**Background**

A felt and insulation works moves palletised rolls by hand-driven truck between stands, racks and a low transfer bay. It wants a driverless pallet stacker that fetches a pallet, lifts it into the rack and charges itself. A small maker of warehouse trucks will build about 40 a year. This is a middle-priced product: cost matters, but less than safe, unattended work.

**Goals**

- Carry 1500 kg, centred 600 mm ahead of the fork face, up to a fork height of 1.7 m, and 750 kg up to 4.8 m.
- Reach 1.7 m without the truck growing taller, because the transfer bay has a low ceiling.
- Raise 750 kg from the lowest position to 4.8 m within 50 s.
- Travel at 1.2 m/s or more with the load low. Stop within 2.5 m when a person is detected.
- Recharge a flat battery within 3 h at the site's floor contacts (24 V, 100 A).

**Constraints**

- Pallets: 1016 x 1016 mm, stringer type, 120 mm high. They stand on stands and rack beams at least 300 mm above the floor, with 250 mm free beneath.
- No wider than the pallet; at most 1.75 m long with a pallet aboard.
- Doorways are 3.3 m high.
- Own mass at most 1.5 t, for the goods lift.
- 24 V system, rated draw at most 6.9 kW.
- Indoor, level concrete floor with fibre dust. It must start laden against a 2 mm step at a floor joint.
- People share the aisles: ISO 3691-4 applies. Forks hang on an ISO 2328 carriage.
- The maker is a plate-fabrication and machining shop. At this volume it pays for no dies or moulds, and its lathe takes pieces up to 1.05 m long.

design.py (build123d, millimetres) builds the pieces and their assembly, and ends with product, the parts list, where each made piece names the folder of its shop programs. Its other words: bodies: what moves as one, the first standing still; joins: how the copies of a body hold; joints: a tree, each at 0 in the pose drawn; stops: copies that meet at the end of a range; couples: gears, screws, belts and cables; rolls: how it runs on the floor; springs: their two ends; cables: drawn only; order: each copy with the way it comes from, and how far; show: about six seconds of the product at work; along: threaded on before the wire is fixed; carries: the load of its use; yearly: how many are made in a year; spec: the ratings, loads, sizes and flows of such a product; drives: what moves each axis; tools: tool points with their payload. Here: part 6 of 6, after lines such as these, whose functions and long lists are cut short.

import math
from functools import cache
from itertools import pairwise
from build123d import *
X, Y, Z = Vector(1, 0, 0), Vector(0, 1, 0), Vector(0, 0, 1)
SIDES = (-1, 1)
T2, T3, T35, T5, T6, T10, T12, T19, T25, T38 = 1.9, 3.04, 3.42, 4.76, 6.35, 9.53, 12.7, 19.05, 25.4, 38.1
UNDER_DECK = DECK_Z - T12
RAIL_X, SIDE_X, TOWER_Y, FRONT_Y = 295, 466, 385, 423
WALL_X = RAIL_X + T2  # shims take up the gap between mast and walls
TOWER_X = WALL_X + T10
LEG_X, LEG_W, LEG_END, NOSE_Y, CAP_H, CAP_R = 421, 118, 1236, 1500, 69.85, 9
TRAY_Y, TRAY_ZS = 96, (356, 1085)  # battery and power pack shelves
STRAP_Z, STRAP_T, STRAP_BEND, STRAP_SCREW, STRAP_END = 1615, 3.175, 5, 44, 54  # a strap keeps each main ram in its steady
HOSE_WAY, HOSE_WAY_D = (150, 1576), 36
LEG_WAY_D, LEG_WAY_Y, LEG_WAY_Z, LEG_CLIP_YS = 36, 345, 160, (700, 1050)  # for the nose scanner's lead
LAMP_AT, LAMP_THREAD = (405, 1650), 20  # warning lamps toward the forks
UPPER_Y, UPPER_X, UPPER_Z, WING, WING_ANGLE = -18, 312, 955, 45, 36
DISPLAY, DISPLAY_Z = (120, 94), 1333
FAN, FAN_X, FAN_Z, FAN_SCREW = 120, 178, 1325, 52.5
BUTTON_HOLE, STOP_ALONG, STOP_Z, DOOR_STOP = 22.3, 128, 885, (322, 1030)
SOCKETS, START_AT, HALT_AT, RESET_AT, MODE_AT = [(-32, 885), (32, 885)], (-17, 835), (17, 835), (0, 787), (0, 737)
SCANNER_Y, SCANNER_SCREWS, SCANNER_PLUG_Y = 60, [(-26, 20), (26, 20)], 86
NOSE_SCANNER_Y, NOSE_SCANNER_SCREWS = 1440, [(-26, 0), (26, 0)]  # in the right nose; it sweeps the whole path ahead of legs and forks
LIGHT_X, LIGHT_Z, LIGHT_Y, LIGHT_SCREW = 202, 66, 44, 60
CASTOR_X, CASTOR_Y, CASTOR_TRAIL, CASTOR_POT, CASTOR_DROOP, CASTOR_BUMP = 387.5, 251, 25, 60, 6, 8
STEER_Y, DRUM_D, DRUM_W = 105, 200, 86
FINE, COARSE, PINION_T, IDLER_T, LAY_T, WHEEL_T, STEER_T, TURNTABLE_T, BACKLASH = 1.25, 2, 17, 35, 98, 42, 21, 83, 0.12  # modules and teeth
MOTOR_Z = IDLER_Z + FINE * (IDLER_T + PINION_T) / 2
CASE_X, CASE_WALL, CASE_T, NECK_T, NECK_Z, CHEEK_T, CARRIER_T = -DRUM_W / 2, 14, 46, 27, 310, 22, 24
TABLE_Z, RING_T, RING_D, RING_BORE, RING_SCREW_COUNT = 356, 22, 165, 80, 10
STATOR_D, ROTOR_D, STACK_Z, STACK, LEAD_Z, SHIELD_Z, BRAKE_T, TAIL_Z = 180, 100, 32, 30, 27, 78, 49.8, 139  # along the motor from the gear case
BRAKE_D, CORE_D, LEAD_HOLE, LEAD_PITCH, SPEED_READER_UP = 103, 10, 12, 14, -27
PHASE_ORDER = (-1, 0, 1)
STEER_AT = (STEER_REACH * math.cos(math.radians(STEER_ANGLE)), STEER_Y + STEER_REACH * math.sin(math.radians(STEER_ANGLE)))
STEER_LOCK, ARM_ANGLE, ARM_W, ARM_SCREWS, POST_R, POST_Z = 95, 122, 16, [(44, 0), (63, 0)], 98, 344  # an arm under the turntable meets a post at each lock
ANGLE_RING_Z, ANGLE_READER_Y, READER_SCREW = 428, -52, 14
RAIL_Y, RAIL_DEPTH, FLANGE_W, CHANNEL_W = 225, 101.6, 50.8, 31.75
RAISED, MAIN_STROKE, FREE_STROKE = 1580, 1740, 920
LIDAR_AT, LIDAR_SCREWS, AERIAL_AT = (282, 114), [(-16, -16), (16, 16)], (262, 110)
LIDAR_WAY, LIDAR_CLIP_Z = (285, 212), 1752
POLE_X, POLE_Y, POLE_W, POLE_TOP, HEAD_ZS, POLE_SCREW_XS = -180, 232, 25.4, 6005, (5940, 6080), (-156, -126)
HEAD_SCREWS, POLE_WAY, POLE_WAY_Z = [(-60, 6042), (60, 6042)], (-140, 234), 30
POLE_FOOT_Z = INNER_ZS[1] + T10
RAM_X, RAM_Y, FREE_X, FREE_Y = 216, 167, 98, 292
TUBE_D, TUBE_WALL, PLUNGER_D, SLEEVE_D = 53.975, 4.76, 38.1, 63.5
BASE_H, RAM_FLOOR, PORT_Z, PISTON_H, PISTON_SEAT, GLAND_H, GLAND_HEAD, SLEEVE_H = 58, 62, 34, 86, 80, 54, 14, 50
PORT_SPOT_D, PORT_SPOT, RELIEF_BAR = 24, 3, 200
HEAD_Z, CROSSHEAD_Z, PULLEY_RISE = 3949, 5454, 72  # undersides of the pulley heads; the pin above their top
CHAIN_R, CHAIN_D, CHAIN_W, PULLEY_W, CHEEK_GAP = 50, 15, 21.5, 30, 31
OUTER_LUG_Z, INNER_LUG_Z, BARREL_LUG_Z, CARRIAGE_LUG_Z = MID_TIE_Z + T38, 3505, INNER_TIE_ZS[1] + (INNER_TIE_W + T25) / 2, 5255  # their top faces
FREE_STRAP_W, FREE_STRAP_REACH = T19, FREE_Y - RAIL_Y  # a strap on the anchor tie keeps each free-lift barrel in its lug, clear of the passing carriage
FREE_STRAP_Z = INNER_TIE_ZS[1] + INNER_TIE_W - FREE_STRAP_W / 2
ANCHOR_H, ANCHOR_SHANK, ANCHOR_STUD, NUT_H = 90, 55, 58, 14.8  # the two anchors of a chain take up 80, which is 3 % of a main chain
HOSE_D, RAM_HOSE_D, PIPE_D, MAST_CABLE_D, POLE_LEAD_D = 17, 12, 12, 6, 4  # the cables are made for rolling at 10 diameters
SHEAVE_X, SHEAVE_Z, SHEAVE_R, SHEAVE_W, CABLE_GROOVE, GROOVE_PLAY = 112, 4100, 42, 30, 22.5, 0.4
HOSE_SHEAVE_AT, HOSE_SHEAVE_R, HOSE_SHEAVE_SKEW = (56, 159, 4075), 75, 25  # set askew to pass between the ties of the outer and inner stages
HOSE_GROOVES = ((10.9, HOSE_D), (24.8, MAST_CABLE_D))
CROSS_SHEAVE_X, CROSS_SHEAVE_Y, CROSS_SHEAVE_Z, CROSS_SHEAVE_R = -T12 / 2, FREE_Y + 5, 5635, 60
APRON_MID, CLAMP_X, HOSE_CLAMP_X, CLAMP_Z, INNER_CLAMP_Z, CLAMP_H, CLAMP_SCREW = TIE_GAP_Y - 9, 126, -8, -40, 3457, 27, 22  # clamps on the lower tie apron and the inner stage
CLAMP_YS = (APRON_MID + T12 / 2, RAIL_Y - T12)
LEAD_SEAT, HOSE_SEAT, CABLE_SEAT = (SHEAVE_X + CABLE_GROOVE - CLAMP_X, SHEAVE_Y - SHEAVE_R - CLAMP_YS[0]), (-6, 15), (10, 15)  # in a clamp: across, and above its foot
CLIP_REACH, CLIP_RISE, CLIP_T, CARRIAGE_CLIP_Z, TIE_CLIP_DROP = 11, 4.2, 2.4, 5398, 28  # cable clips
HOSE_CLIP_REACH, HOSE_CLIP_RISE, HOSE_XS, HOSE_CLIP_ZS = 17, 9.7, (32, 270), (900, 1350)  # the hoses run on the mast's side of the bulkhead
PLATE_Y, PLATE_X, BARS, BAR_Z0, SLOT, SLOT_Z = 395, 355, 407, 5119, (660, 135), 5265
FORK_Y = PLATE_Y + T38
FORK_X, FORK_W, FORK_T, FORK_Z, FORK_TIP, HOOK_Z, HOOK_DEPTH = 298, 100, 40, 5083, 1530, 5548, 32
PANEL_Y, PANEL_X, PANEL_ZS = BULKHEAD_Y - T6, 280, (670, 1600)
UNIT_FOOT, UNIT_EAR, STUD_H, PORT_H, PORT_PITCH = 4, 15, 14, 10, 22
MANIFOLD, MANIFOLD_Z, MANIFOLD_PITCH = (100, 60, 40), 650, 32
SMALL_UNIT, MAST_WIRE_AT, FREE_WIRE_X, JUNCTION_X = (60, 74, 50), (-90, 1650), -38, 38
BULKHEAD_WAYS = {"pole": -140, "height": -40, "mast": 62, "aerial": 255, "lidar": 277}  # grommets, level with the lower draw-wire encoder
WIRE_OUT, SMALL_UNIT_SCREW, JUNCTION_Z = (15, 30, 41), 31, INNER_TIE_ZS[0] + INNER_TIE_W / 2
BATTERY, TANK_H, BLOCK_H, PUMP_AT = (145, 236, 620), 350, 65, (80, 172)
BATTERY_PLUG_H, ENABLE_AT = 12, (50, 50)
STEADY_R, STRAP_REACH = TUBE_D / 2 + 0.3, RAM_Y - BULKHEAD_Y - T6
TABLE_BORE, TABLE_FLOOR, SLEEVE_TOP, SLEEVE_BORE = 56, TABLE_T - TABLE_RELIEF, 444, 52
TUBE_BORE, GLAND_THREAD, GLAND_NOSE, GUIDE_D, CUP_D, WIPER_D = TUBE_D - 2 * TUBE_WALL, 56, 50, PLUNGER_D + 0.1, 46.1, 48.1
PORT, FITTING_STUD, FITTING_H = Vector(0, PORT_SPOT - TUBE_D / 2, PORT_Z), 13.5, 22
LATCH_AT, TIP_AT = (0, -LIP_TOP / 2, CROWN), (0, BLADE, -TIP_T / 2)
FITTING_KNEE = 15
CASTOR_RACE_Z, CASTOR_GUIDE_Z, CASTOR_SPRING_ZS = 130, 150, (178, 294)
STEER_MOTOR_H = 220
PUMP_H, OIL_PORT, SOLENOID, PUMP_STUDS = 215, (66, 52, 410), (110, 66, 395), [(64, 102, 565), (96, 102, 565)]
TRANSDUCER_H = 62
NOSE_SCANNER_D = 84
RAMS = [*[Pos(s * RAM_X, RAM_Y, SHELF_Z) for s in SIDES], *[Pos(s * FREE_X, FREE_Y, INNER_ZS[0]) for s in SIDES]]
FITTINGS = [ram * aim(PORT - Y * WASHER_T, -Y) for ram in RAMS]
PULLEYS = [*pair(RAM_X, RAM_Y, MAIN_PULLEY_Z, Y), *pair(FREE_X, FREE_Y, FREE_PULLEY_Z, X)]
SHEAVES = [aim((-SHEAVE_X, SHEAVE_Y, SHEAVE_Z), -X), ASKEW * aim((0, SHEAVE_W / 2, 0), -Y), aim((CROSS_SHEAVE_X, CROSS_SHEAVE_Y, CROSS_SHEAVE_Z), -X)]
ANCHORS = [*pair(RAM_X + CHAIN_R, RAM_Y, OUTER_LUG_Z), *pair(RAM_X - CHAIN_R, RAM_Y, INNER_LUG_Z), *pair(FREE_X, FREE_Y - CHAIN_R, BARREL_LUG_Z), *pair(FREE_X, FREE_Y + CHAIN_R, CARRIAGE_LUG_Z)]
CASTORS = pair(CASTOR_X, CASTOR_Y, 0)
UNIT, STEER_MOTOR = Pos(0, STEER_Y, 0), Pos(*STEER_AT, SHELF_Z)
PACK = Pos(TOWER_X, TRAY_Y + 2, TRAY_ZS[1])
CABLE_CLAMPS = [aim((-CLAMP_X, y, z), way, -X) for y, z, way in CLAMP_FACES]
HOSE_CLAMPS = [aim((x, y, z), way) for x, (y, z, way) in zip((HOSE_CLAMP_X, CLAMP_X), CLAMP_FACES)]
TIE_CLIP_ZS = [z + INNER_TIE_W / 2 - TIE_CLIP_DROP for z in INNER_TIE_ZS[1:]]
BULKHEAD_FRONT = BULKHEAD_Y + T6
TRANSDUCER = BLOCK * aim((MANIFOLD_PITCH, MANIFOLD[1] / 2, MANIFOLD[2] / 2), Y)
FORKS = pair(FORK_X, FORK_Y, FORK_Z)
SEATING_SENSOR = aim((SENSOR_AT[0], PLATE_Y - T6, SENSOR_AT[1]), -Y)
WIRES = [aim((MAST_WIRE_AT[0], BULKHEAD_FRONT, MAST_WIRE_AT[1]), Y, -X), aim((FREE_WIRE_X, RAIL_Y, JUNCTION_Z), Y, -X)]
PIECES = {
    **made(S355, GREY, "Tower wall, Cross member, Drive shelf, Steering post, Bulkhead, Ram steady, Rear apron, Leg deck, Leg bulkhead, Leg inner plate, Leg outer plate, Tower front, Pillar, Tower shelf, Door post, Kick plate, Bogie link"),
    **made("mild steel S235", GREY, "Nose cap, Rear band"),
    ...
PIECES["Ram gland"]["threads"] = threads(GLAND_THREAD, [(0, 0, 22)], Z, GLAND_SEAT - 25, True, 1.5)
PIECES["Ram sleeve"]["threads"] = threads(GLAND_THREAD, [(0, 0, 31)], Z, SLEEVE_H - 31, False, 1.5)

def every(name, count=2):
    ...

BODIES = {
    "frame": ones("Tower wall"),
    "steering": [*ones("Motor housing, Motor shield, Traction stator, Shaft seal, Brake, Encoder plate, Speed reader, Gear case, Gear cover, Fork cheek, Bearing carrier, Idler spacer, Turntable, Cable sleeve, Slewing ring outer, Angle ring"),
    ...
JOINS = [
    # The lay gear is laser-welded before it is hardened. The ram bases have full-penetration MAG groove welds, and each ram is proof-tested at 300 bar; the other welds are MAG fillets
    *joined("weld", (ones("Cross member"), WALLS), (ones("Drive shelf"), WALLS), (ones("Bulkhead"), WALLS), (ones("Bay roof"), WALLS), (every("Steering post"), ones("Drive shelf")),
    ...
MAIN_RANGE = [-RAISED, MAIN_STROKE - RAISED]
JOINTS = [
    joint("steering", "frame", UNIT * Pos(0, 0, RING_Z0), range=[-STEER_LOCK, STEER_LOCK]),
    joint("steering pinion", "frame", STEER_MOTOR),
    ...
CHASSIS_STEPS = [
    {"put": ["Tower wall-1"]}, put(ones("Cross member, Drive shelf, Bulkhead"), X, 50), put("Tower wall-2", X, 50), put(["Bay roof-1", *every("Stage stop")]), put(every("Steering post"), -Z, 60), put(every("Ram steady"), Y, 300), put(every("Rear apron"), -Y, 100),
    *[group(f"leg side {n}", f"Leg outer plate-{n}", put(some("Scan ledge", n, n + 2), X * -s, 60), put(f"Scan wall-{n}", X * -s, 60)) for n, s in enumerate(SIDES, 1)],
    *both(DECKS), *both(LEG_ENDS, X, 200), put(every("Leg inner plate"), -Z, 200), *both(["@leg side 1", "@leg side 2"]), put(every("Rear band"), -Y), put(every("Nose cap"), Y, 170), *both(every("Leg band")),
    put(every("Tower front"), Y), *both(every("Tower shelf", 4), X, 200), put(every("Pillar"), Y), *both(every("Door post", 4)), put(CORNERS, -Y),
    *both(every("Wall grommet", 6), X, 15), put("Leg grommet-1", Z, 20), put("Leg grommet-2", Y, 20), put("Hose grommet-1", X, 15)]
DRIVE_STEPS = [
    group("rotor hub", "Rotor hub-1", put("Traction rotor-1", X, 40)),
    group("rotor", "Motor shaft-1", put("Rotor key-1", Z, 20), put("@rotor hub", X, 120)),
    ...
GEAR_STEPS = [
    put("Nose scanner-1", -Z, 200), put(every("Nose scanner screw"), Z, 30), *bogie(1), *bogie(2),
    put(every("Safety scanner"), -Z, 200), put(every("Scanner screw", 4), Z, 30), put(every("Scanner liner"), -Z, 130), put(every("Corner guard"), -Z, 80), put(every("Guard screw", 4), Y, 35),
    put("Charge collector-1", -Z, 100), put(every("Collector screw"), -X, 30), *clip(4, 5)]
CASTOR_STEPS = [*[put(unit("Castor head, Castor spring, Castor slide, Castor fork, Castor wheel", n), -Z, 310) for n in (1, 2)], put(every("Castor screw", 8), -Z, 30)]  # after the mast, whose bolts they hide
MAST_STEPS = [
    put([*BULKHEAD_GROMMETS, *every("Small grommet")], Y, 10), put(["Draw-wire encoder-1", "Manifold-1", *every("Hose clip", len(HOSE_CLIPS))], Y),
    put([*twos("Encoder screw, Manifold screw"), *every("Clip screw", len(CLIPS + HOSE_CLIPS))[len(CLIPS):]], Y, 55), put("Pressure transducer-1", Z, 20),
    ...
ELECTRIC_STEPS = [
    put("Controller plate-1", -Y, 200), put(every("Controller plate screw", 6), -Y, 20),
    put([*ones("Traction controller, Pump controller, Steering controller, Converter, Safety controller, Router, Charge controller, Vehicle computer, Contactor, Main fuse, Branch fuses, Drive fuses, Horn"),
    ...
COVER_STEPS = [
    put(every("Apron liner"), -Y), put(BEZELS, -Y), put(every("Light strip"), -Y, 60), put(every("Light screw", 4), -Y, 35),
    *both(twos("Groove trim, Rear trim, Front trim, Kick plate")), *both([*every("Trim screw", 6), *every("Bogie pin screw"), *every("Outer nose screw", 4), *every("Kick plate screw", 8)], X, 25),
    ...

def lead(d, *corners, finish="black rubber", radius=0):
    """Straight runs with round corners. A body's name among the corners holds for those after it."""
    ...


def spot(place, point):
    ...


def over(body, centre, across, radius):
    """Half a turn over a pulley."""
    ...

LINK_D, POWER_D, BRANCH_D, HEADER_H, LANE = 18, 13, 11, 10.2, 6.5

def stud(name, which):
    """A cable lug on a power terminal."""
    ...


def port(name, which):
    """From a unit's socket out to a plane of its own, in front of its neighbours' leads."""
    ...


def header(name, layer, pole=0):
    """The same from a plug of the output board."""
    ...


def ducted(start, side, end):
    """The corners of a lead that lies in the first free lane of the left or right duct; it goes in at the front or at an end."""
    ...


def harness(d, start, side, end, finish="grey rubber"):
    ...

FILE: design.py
def battery(s, x, z):
    return [(s * x, 111, TRAY_ZS[0] + BATTERY[2] + BATTERY_PLUG_H), (s * x, 111, z), (s * 332, 44, z)]


def behind(control, y):
    """From a contact block of the control plate, in a hanging loop that lets the panel be lifted off and unplugged."""
    x, z = control
    return [(x, 60, z), (x, y, z), (x + 0.2 * (z - 700), y, 645)]


def through_bulkhead(way):
    """From the mast's side into the bay."""
    return [(BULKHEAD_WAYS[way], y, MAST_WIRE_AT[1]) for y in (BULKHEAD_FRONT + 25, PANEL_Y - 20)]


def up_sleeve(k):
    """One of three thin leads from the drive unit: up the steering axis and round a free loop, which spreads the steering over 0.6 m."""
    x, y, rear = 11 + 5 * k, STEER_Y + 4 * k, 32
    return [(x, y, TABLE_Z - 5.7), (x, y, SLEEVE_TOP + 10), "frame", (x, y, 600), (x, rear, 600), (x, rear, 475 - 5 * k), (-24 - x, rear, 475 - 5 * k), (-24 - x, rear, 635 + 10 * k)]


def motor_core(k):
    """One phase of the traction motor: up the steering axis and round a free loop to the cleat, which spreads the steering over 0.7 m."""
    x, end = CASE_X + LEAD_Z, stud("traction", k)
    return lead(CORE_D, "steering", *[(x, STEER_Y + k * LEAD_PITCH, z) for z in (MOTOR_Z + DRUM_D / 2 - 9, TABLE_Z - 8)], *[(-10, STEER_Y + 12 * k, z) for z in (390, SLEEVE_TOP)],
                "frame", (-10, 102 + 13 * k, 620), (-85, 42 + 13 * k, 620), (-85, 42 + 13 * k, 460 + 14 * k), (end.X, end.Y, 460 + 14 * k), end, finish="orange rubber")


def mast_lead(d, clamps, seat, sheave, groove, radius, below, drop, *beyond):
    """A hose or cable from a clamp on the outer stage, over a sheave of the middle stage, down to a clamp on the inner stage."""
    rising, falling = [spot(clamp, (seat[0], 0, seat[1])) for clamp in clamps]
    centre, across = spot(sheave, (0, 0, groove)), Z.cross(sheave.z_axis.direction)
    across *= math.copysign(1, across.Y)
    runs = [lead(d, *below, rising - Z * 35, rising + Z * 15), lead(d, "middle", centre - across * radius, *over("middle", centre, across, radius), centre + across * radius, radius=radius),
            lead(d, "inner", falling + Z * 15, (falling.X, falling.Y, drop), *beyond)]
    return {**runs[0], "through": [point for run in runs for point in run["through"]]}


CLIPPED_Y = RAIL_Y + CLIP_RISE
CARRIAGE_CABLE_X = CROSS_SHEAVE_X - CABLE_GROOVE
STRAP_CROOK = (-FREE_X - STEADY_R - STRAP_T - STRAP_BEND, RAIL_Y + STRAP_T + POLE_LEAD_D)  # the pole lead passes between the left strap's leg and its screw
CHAINS = [lead(CHAIN_D, fixed, spot(ANCHORS[a], (0, 0, ANCHOR_H)), *over(head, PULLEYS[p].position, across, CHAIN_R), moved, spot(ANCHORS[a + 2], (0, 0, ANCHOR_H)), finish="blackened steel", radius=CHAIN_R)
          for a, p, across, fixed, head, moved in ((0, 0, X, "frame", "middle", "inner"), (1, 1, -X, "frame", "middle", "inner"), (4, 2, Y, "inner", "crosshead", "carriage"), (5, 3, Y, "inner", "crosshead", "carriage"))]
RAM_PORTS = [spot(fitting, (0, 0, FITTING_H)) for fitting in FITTINGS[:2]]
HOSE_Y, ADAPTER_Y = BULKHEAD_FRONT + HOSE_CLIP_RISE, BULKHEAD_FRONT + MANIFOLD[2] / 2
ADAPTER_ZS = [MANIFOLD_Z + s * (MANIFOLD[1] / 2 + FITTING_H) for s in SIDES]
TEE = spot(FITTINGS[3], (0, 0, 2 * FITTING_KNEE))

OUTLET, HOSE_END = spot(PACK, OIL_PORT), Vector(CLAMP_X + HOSE_SEAT[0], CLAMP_YS[1] - HOSE_SEAT[1], 3420)
# Lowering empty at 150 mm/s loses 5 of the carriage's 13 bar in cool oil; at the pump's 10 l/min the free-lift hose loses 4 of the 21 bar by which the main rams start later
HOSES = [
    lead(HOSE_D, OUTLET, *[(x, HOSE_WAY[0], HOSE_WAY[1] + 4) for x in (OUTLET.X, HOSE_XS[1])], (HOSE_XS[1], HOSE_Y, 1450), (HOSE_XS[1], HOSE_Y, 505), (200, 100, 505), (0, ADAPTER_Y, 505), (0, ADAPTER_Y, ADAPTER_ZS[0])),
    *[lead(RAM_HOSE_D, (s * MANIFOLD_PITCH, ADAPTER_Y, ADAPTER_ZS[0]), (s * MANIFOLD_PITCH, ADAPTER_Y, 535), (s * 140, 125, 535), (s * RAM_X, 70, 535), (s * RAM_X, 70, end.Z), end) for s, end in zip(SIDES, RAM_PORTS)],
    mast_lead(HOSE_D, HOSE_CLAMPS, HOSE_SEAT, SHEAVES[1], HOSE_GROOVES[0][0], HOSE_SHEAVE_R,
              [(MANIFOLD_PITCH, ADAPTER_Y, ADAPTER_ZS[1]), (MANIFOLD_PITCH, ADAPTER_Y, 750), (HOSE_XS[0], HOSE_Y, 850), (HOSE_XS[0], HOSE_Y, 1480), (HOSE_CLAMP_X + HOSE_SEAT[0], 146, 1710)], HOSE_END.Z),
    lead(PIPE_D, "inner", HOSE_END, HOSE_END - Z * 12, (TEE.X, HOSE_END.Y, TEE.Z), TEE, finish="zinc steel"),
    lead(PIPE_D, "inner", *[spot(fitting, (-s * FITTING_H, 0, FITTING_KNEE)) for s, fitting in zip(SIDES, FITTINGS[2:])], finish="zinc steel")]
DRAW_WIRES = [lead(1.5, body, (out := spot(place, WIRE_OUT)), moved, (out.X, out.Y, z), finish="stainless steel")
              for place, body, moved, z in zip(WIRES, ("frame", "inner"), ("middle", "crosshead"), (SHEAVE_Z - 20, CROSSHEAD_Z))]
PLUS, MINUS, PHASES = {"finish": "red rubber"}, {"finish": "blue rubber"}, {"finish": "orange rubber"}
POWER = [
    lead(POWER_D, *battery(-1, 385, 1044), (-140, 44, 1044), (-80, 50, 1110), stud("fuse", "in"), **PLUS),
    lead(POWER_D, *battery(1, 385, 1044), (140, 44, 1044), (70, 28, 1085), (0, 28, 1085), stud("fuse", "in") - Y * 4, **PLUS),
    lead(LINK_D, stud("fuse", "out"), stud("contactor", "in"), **PLUS), lead(LINK_D, stud("contactor", "out"), stud("drive fuses", "in"), **PLUS), lead(POWER_D, stud("fuse", "out"), stud("branch", "in"), **PLUS),
    *[lead(POWER_D, stud("drive fuses", name), (s * 95, 50, 927), stud(name, "plus"), **PLUS) for s, name in zip(SIDES, ("traction", "pump"))],
    *[lead(POWER_D, *battery(s, 410, 1028), (s * 258, 44, 1028), (s * 258, 44, 940), stud(name, "minus"), **MINUS) for s, name in zip(SIDES, ("traction", "pump"))],
    lead(POWER_D, stud("traction", "link"), (-234, 30, 672), (234, 30, 672), stud("pump", "link"), **MINUS),
    lead(8, stud("drive fuses", "steering"), stud("steering", "plus"), **PLUS), lead(8, stud("steering", "minus"), stud("traction", "minus"), **MINUS),
    lead(6, stud("branch", "logic"), stud("converter", "plus"), **PLUS), lead(6, stud("converter", "minus"), stud("charger", "minus"), **MINUS),
    lead(POWER_D, stud("charger", "plus"), stud("branch", "charger"), **PLUS), lead(POWER_D, stud("charger", "minus"), (-256, 50, 1150), (-256, 28, 1060), (-256, 28, 900), stud("traction", "minus"), **MINUS),
    *[lead(POWER_D, (x, 150, 90), (x, 150, 260), (x, 4, 300), (x, 4, 470), (x, 10, 1010), stud("charger", which), **pole) for x, which, pole in ((-266, "floor plus", PLUS), (-282, "floor minus", MINUS))],
    lead(6, stud("branch", "key"), (15, 50, 1215), stud("precharge", "in"), **PLUS), lead(6, stud("precharge", "out"), (55, 42, 1215), (55, 42, 985), stud("drive fuses", "in"), **PLUS),
    *map(motor_core, PHASE_ORDER),
    *[lead(POWER_D, (start := stud("pump", which)), start + Z * 35, (x, 22, 1090), (x, 22, 1380), (x - 14, 34, z), ((top := spot(PACK, end)).X, 36, z), (top.X, 130, top.Z), top, **PHASES)
      for which, x, z, end in zip(("motor 1", "motor 2"), (262, 277), (1478, 1462), PUMP_STUDS)],
    lead(BRANCH_D, spot(STEER_MOTOR, (0, 0, STEER_MOTOR_H)), (*STEER_AT, 688), (-60, 45, 688), (-112, 12, 720), (-112, 12, 890), stud("steering", "motor"), **PHASES)]
SAFETY, BLACK_LEAD = "yellow rubber", "black rubber"
BATTERY_ENABLE = Vector(TOWER_X + ENABLE_AT[0], TRAY_Y + 2 + ENABLE_AT[1], TRAY_ZS[0] + BATTERY[2] + PORT_H)
LEG_LEAD_Z = UNDER_DECK - CLIP_RISE
SIGNALS = [
    *[harness(5, port("converter", name), -1, port(name, "supply")) for name in ("computer", "router", "buffer")], harness(5, port("converter", "board"), -1, header("supply", 4)),
    harness(5, port("buffer", "safety"), 1, port("safety", "supply")), harness(5, port("safety", "precharge"), 1, port("precharge", "safety"), SAFETY),
    *[harness(4, port("precharge", name), side, port(name, "key")) for name, side in (("traction", -1), ("steering", -1), ("pump", 1))],
    harness(5, port("computer", "steering"), -1, port("steering", "computer")), harness(5, port("steering", "bus"), -1, port("traction", "bus")), harness(5, port("computer", "pump"), 1, port("pump", "bus")),
    harness(5, port("computer", "safety"), 1, port("safety", "computer")), harness(5, port("computer", "router"), -1, port("router", "computer")), lead(5, *port("computer", "board"), *header("control", 6)[::-1], finish="grey rubber"),
    *[harness(5, port("safety", name), side, port(name, "safety"), SAFETY) for name, side in (("traction", -1), ("steering", -1), ("pump", 1))], harness(5, port("safety", "board"), 1, header("safe", 0), SAFETY),
    harness(4, port("contactor", "coil"), -1, header("coil", 2)), harness(4, port("contactor", "mirror"), -1, port("safety", "mirror"), SAFETY), harness(4, port("horn", "board"), 1, header("horn", 9)),
    *[harness(4, ["steering", *[(x, STEER_Y + 4 * k, z) for z in (MOTOR_Z + BRAKE_D / 2, TABLE_Z - 5.7)], *up_sleeve(k)], -1, end) for x, k, end in ((70, -1, header("brake", 0)), (80, 0, port("safety", "brake")))],
    harness(4, ["steering", (98, 127, MOTOR_Z + SPEED_READER_UP), (98, 127, 298), (74, STEER_Y + 4, 324), (74, STEER_Y + 4, TABLE_Z - 5.7), *up_sleeve(1)], -1, port("safety", "speed"), SAFETY),
    harness(4, [(-20, STEER_Y + ANGLE_READER_Y, 430), (-45, STEER_Y + ANGLE_READER_Y, 430), (-105, 85, 430), (-105, 85, 560)], -1, port("safety", "angle"), SAFETY),
    harness(5, [spot(PACK, SOLENOID), (spot(PACK, SOLENOID).X, 130, 1480), (335, 46, 1492), (275, 46, 1492)], 1, header("valve", 1)),
    harness(5, [(top := spot(TRANSDUCER, (0, 0, TRANSDUCER_H))), top + Z * 20, (-66, ADAPTER_Y, top.Z + 20), (-66, ADAPTER_Y, 550), (-66, 105, 550)], -1, port("safety", "pressure"), SAFETY),
    harness(5, [spot(WIRES[0], (-24, 0, 25)), *through_bulkhead("height")], -1, port("safety", "height"), SAFETY),
    *[harness(4, [(s * FAN_X, 8.9, FAN_Z), (s * FAN_X, 21, FAN_Z), (s * FAN_X, 21, 1190)], s, header("fans", 3.5 + s / 2, s)) for s in SIDES],
    *[harness(4, [(s * LIGHT_X, LIGHT_Y + 10, LIGHT_Z), (s * LIGHT_X, 90, LIGHT_Z), (s * LIGHT_X, 90, 260), (s * LIGHT_X, 4, 300), (s * LIGHT_X, 4, 470), (s * 238, 60, 605), (s * 170, 90, 650)], s, header(name, 6 + s, -1)) for s, name in zip(SIDES, ("left", "right"))],
    *[harness(4, [(s * LAMP_AT[0], TOWER_Y - 16, LAMP_AT[1]), (s * LAMP_AT[0], 345, LAMP_AT[1]), (s * 321, 345, LAMP_AT[1]), (s * 321, 100, LAMP_AT[1]), (s * 325, 58, 1484), (s * 275, 58, 1484)], s, header(name, 7 + s, 1))
      for s, name in zip(SIDES, ("left", "right"))],
    *[harness(6, [(s * LEG_X, SCANNER_PLUG_Y, UNDER_DECK + 20), (s * LEG_X, SCANNER_PLUG_Y, 255), (s * 350, 60, 320), (s * 350, 60, 510), (s * 262, 60, 510), (s * 262, 60, 600), (s * 170, 100, 660)], s, port("safety", f"scanner {n}"), SAFETY)
      for n, s in enumerate(SIDES, 1)],
    harness(6, [(LEG_X, NOSE_SCANNER_Y - NOSE_SCANNER_D / 2 - PORT_H, UNDER_DECK - 14), (LEG_X, 1340, UNDER_DECK - 14), (LEG_X, 1280, LEG_LEAD_Z), (LEG_X, 520, LEG_LEAD_Z), (LEG_X, 430, LEG_WAY_Z), (LEG_X, LEG_WAY_Y, LEG_WAY_Z),
                (LEG_X, LEG_WAY_Y, 250), (440, 290, 250), (440, 150, 250), (365, 45, 320), (365, 45, 490), (250, 45, 490), (250, 45, 600), (170, 92, 655)], 1, port("safety", "scanner 3"), SAFETY),
    *[harness(5, [(s * 418, 67, STOP_Z + 14), (s * 418, 67, 950), (s * 335, 30, 1012), (s * 268, 30, 1012)], s, port("safety", f"stop {n}"), SAFETY) for n, s in enumerate(SIDES, 1)],
    # The door leads lie in a loop on the battery, so that a door can be lifted off and unplugged
    *[harness(5, [(s * 420.6, *DOOR_STOP), (s * 335, *DOOR_STOP), (s * 335, 260, 1030), (s * 435, 260, 1000), (s * 435, 200, 1000), (s * 335, 200, 1048), (s * 335, 56, 1048), (s * 280, 56, 1048)], s, port("safety", f"stop {n}"), SAFETY)
      for n, s in enumerate(SIDES, 3)],
    *[harness(4, behind(control, y), side, port("safety", name)) for control, y, side, name in ((START_AT, 92, -1, "start"), (HALT_AT, 92, 1, "halt"), (RESET_AT, 86, 1, "reset"), (MODE_AT, 80, 1, "mode"))],
    *[harness(4, behind(MODE_AT, 74 + 2 * s), s, [(s * BATTERY_ENABLE.X, BATTERY_ENABLE.Y, z) for z in (BATTERY_ENABLE.Z, 1018)] + [(s * 332, 58, 1018), (s * 280, 58, 1018)]) for s in SIDES],
    *[harness(5, behind(control, 100), -1, port("computer", f"socket {n}")) for n, control in enumerate(SOCKETS, 1)],
    harness(5, [(0, UPPER_Y + T2 + 28, DISPLAY_Z), (0, 28, DISPLAY_Z), (0, 20, 1230)], -1, port("computer", "display")),
    harness(MAST_CABLE_D, [(LIDAR_AT[0], 143, 2594), (LIDAR_AT[0], 175, 2594), (*LIDAR_WAY, 2560), (*LIDAR_WAY, 1830), *[(WALL_X - CLIP_RISE, LIDAR_WAY[1], z) for z in (1790, 1722)],
                           (BULKHEAD_WAYS["lidar"], LIDAR_WAY[1], MAST_WIRE_AT[1]), through_bulkhead("lidar")[1]], 1, port("router", "lidar"), BLACK_LEAD),
    harness(3, [(*AERIAL_AT, OUTER_LUG_Z - 10), (*AERIAL_AT, 1810), (BULKHEAD_WAYS["aerial"], LIDAR_WAY[1], 1760), (BULKHEAD_WAYS["aerial"], LIDAR_WAY[1], MAST_WIRE_AT[1]), through_bulkhead("aerial")[1]], 1, port("router", "aerial"), BLACK_LEAD),
    mast_lead(MAST_CABLE_D, HOSE_CLAMPS, CABLE_SEAT, SHEAVES[1], HOSE_GROOVES[1][0], HOSE_SHEAVE_R, [*ducted(port("router", "mast"), 1, through_bulkhead("mast")), (20, 152, 1720)], 3412,
              (122, 236, 3402), (JUNCTION_X + 12, 241, 3402), (JUNCTION_X + 12, 241, JUNCTION_Z - 24)),
    mast_lead(POLE_LEAD_D, CABLE_CLAMPS, LEAD_SEAT, SHEAVES[0], CABLE_GROOVE, SHEAVE_R, [*ducted(port("computer", "camera"), -1, through_bulkhead("pole")), (-SHEAVE_X - CABLE_GROOVE, 152, 1720)], 3410,
              (-105, CLIPPED_Y, 3410), (-105, CLIPPED_Y, 3600), (POLE_WAY[0], CLIPPED_Y, 3700), (POLE_WAY[0], CLIPPED_Y, TIE_CLIP_ZS[0] + 10),
              *[(*STRAP_CROOK, FREE_STRAP_Z + s * FREE_STRAP_W / 2) for s in SIDES], (POLE_WAY[0], CLIPPED_Y, 4400), (POLE_WAY[0], CLIPPED_Y, 5100), (*POLE_WAY, 5600),
              *[(*at, POLE_FOOT_Z + T6 + POLE_WAY_Z) for at in (POLE_WAY, (POLE_X - 6, POLE_Y))], (POLE_X - 6, POLE_Y, HEAD_SCREWS[0][1] - 28)),
    lead(5, "inner", (FREE_WIRE_X + 24, 245, JUNCTION_Z), (JUNCTION_X - 30, 245, JUNCTION_Z)),
    lead(MAST_CABLE_D, "inner", (JUNCTION_X - 12, 245, JUNCTION_Z + 24), (JUNCTION_X - 12, 245, 3540), (CARRIAGE_CABLE_X, CLIPPED_Y, 3640), (CARRIAGE_CABLE_X, CLIPPED_Y, 4300), (CARRIAGE_CABLE_X, CROSS_SHEAVE_Y - CROSS_SHEAVE_R, 4400),
         *over("crosshead", spot(SHEAVES[2], (0, 0, CABLE_GROOVE)), Y, CROSS_SHEAVE_R), "carriage",
         *[(CARRIAGE_CABLE_X, y, z) for y, z in ((CROSS_SHEAVE_Y + CROSS_SHEAVE_R, 5540), (PLATE_Y - CLIP_RISE, 5450), (PLATE_Y - CLIP_RISE, 5378), (365, SLOT_Z + 60))], radius=CROSS_SHEAVE_R),
    lead(4, "carriage", (tail := spot(SEATING_SENSOR, (0, 0, 30))), tail - Y * 13, tail - Y * 13 + Z * 60, (0, 368, SLOT_Z - 60)),
    *[lead(4, "carriage", (tail := spot(fork, TIP_AT) - Y * 31), (tail.X, PLATE_Y - 6, tail.Z), (s * 40, PLATE_Y - 6, tail.Z), (s * 30, 368, 5160), (s * 30, 368, SLOT_Z - 60)) for s, fork in zip(SIDES, FORKS)],
    harness(4, port("tilt", "safety"), 1, port("safety", "tilt"), SAFETY)]

# Supply rails
#   Battery, 24 V 250 Ah from two modules side by side, each with 200 A protection and 50 mm2 leads. Both go dead at their own contactors when the key is at "off".
#     Then a 300 A fuse and two 400 A contactors in series, on 95 mm2 links: 212 A at rated load, 325 A for seconds, as the vehicle computer keeps the pump off while the truck drives.
#   Drives, from the contactors: pump 200 A fuse, 50 mm2; traction 125 A fuse, 35 mm2; steering 60 A fuse, 10 mm2.
#   Key and precharge, behind a 10 A branch fuse ahead of the contactors: the module feeds the key inputs of the three controllers, so that they stay awake in a stop.
#     At each start the safety controller has it fill their links through 10 ohm, 2.4 A at most, and closes the contactors only when less than 1 V is left across them.
#   Charging, 100 A on 35 mm2: floor collector, charge controller with its contactor, 125 A branch fuse.
#   Logic, 24 V 12.5 A from the isolated converter, behind a 20 A branch fuse: computer, router, safety controller and output board; sensors take it from the unit that reads them.
#     The safety controller is fed through a buffer of 1 kJ, which keeps it and the brake's second coil alive for 20 s after key-off, a blown fuse or a battery trip.
#   Safe outputs, 24 V 2.2 A: from the safety controller's relay to the output board and a 3 A fuse. When this rail falls it also shuts the switches of brake and contactor coils, so that they drop fast.
# Drives
#   Traction motor, 75 A, 150 A peak: traction controller, three fine-stranded torsion cores of 25 mm2 through the steering axis; the leads of its encoder and of both brake coils go the same way.
#   Steering motor, 22 A, 45 A peak, with brake and motor encoder: steering controller, one hybrid cable.
#   Pump motor, 190 A, 280 A peak: pump controller, two leads. Lowering valve, 1.2 A: output board, which pulses it at 200 Hz and reports its current to the computer.
# Sensors and stops
#   Safety controller, two channels each: three scanners, four stop buttons, start, halt, reset and mode, the contactors' mirror contacts, the pressure transducer, the tilt sensor, the lower draw-wire encoder,
#   and the speed and angle readers, which it loops on to their controllers. The upper draw-wire encoder and the fork tip sensors reach it by a safe protocol over the mast cable.
#   It weighs the load by the pressure and stops the lift above 1500 kg, or above 750 kg beyond free lift, where it also holds the speed to 0.3 m/s and the braking to a gentle ramp.
#   It shuts the lowering valve when the pressure falls away: the forks have landed and the chains are going slack.
#   Off level it blocks the main lift, and stops travel with the mast up, but leaves the lowering valve in use.
#   To stop, or when the supply fails, its relay opens the contactors, shuts the valve and drops the brake's first step, and it takes the torque off all three controllers.
#   That step, 4 N m, gives the empty truck 0.06 g, and it takes 0.10 g to lift the legs at full height. The protective fields are 2.2 m long at full speed, and a stop needs the reset button.
#   Its timed output drops the second step at once if the truck is laden and low, or else at standstill. Both, 12 N m, hold 9 % with full load; empty they give 0.19 g, against 0.20 at the top of free lift.
#   Lidar, aerial and the mast cable (pallet camera, seating sensor): router. Pole camera, display, service sockets: computer.
#   Fans, horn, and each side's light strip and warning lamp: output board, on the logic rail, so that they stay on in a stop.
CABLES = [*CHAINS, *HOSES, *DRAW_WIRES, *POWER, *SIGNALS]

GEAR_RATIO, STEER_RATIO = LAY_T * WHEEL_T / PINION_T ** 2, TURNTABLE_T / STEER_T
RAM_FORCE, FREE_FORCE = [round(2 * math.pi * d ** 2 / 4 * RELIEF_BAR / 10) for d in (PLUNGER_D, TUBE_BORE)]  # N a pair
product = {
    "name": "Driverless high-lift pallet stacker",
    "yearly": 40,
    "pieces": PIECES,
    "bodies": BODIES,
    "joins": JOINS,
    "joints": JOINTS,
    "stops": [{"joint": "mast lift", "at": MAIN_RANGE[0], "between": ["Ram piston-1", "Ram base-1"]}, {"joint": "mast lift", "at": MAIN_RANGE[1], "between": ["Ram piston-1", "Ram gland-1"]},
              {"joint": "free lift", "at": -FREE_STROKE, "between": ["Free lift piston-1", "Ram base-3"]}, {"joint": "free lift", "at": 0, "between": ["Free lift piston-1", "Ram gland-3"]},
              *[{"joint": "steering", "at": s * STEER_LOCK, "between": ["Steering arm-1", f"Steering post-{n}"]} for n, s in enumerate(SIDES, 1)],
              *[{"joint": f"castor slide {n}", "at": at, "between": [f"Castor slide-{n}", f"Castor head-{n}"]} for n in (1, 2) for at in (-CASTOR_DROOP, CASTOR_BUMP)]],
    "springs": [{"copy": f"Castor spring-{n}", "from": [f"castor slide {n}", list(spot(place, (0, 0, CASTOR_SPRING_ZS[0])))], "to": ["frame", list(spot(place, (0, 0, CASTOR_SPRING_ZS[1])))]}
                for n, place in enumerate(CASTORS, 1)],
    "couples": [
        {"follows": "steering pinion", "drive": "steering", "ratio": -STEER_RATIO, "between": ["Steering pinion-1", "Turntable-1"]},
        {"follows": "layshaft", "drive": "traction", "ratio": -WHEEL_T / PINION_T, "between": ["Lay pinion-1", "Wheel gear-1"]},
        {"follows": "idler", "drive": "layshaft", "ratio": -LAY_T / IDLER_T, "between": ["Idler gear-1", "Lay gear-1"]},
        {"follows": "rotor", "drive": "idler", "ratio": -IDLER_T / PINION_T, "between": ["Motor pinion-1", "Idler gear-1"]},
        {"follows": "inner stage", "drive": "mast lift", "ratio": 1, "cable": True},
        {"follows": "carriage", "drive": "free lift", "ratio": 2, "cable": True}],
    "drives": [
        {"joint": "traction", "by": ["Traction stator-1", "Traction rotor-1"], "rated": round(8 * GEAR_RATIO * 0.95), "peak": round(16 * GEAR_RATIO * 0.95), "speed": round(2800 * 6 / GEAR_RATIO), "brake": True},
        {"joint": "steering", "by": ["Steering motor-1", "Steering output-1"], "rated": round(40 * STEER_RATIO * 0.9), "peak": round(80 * STEER_RATIO * 0.9), "speed": 60, "brake": True},
        {"joint": "mast lift", "by": ["Main barrel-1", "Main plunger-1"], "rated": RAM_FORCE, "peak": RAM_FORCE, "speed": 55, "brake": True},
        {"joint": "free lift", "by": ["Free lift barrel-1", "Free lift piston-1"], "rated": FREE_FORCE, "peak": FREE_FORCE, "speed": 53, "brake": True}],
    "tools": [{"on": "Fork-1", "at": [0, FORK_Y + FORK_T + 600, FORK_Z], "payload_kg": 1500}],
    "rolls": {"along": [0, 1, 0], "driven_by": "traction",
              "wheels": [["traction", "Drive wheel-1"], *[[f"load wheel {n}", f"Load wheel-{n}"] for n in range(1, 5)], *[[f"castor wheel {n}", f"Castor wheel-{n}"] for n in (1, 2)]]},
    "carries": [{"on": every("Fork"), "newtons": 14715}],
    "cables": CABLES,
    "order": [*CHASSIS_STEPS, *DRIVE_STEPS, *GEAR_STEPS, *MAST_STEPS, *CASTOR_STEPS, *ELECTRIC_STEPS, *COVER_STEPS],
    "show": [{"move": {"mast lift": -RAISED}, "seconds": 1.5}, {"move": {"free lift": -780}, "seconds": 1}, {"move": {"steering": 80}, "seconds": 0.5}, {"move": {"steering": 0}, "seconds": 0.5},
             {"move": {"traction": -900}, "seconds": 1.2}, {"move": {"free lift": 0}, "seconds": 1}, {"move": {"mast lift": 0}, "seconds": 1.5}],
    "spec": {"grams": 1350000, "volts": 24, "watts": 6900,
             "flows": [{"of": "hydraulic oil", "bar": RELIEF_BAR, "bore": 6, "in": list(spot(ram, (0, -TUBE_D / 2 - 8, PORT_Z))), "out": list(spot(ram, (0, 0, RAM_FLOOR + 20)))} for ram in RAMS]},
}
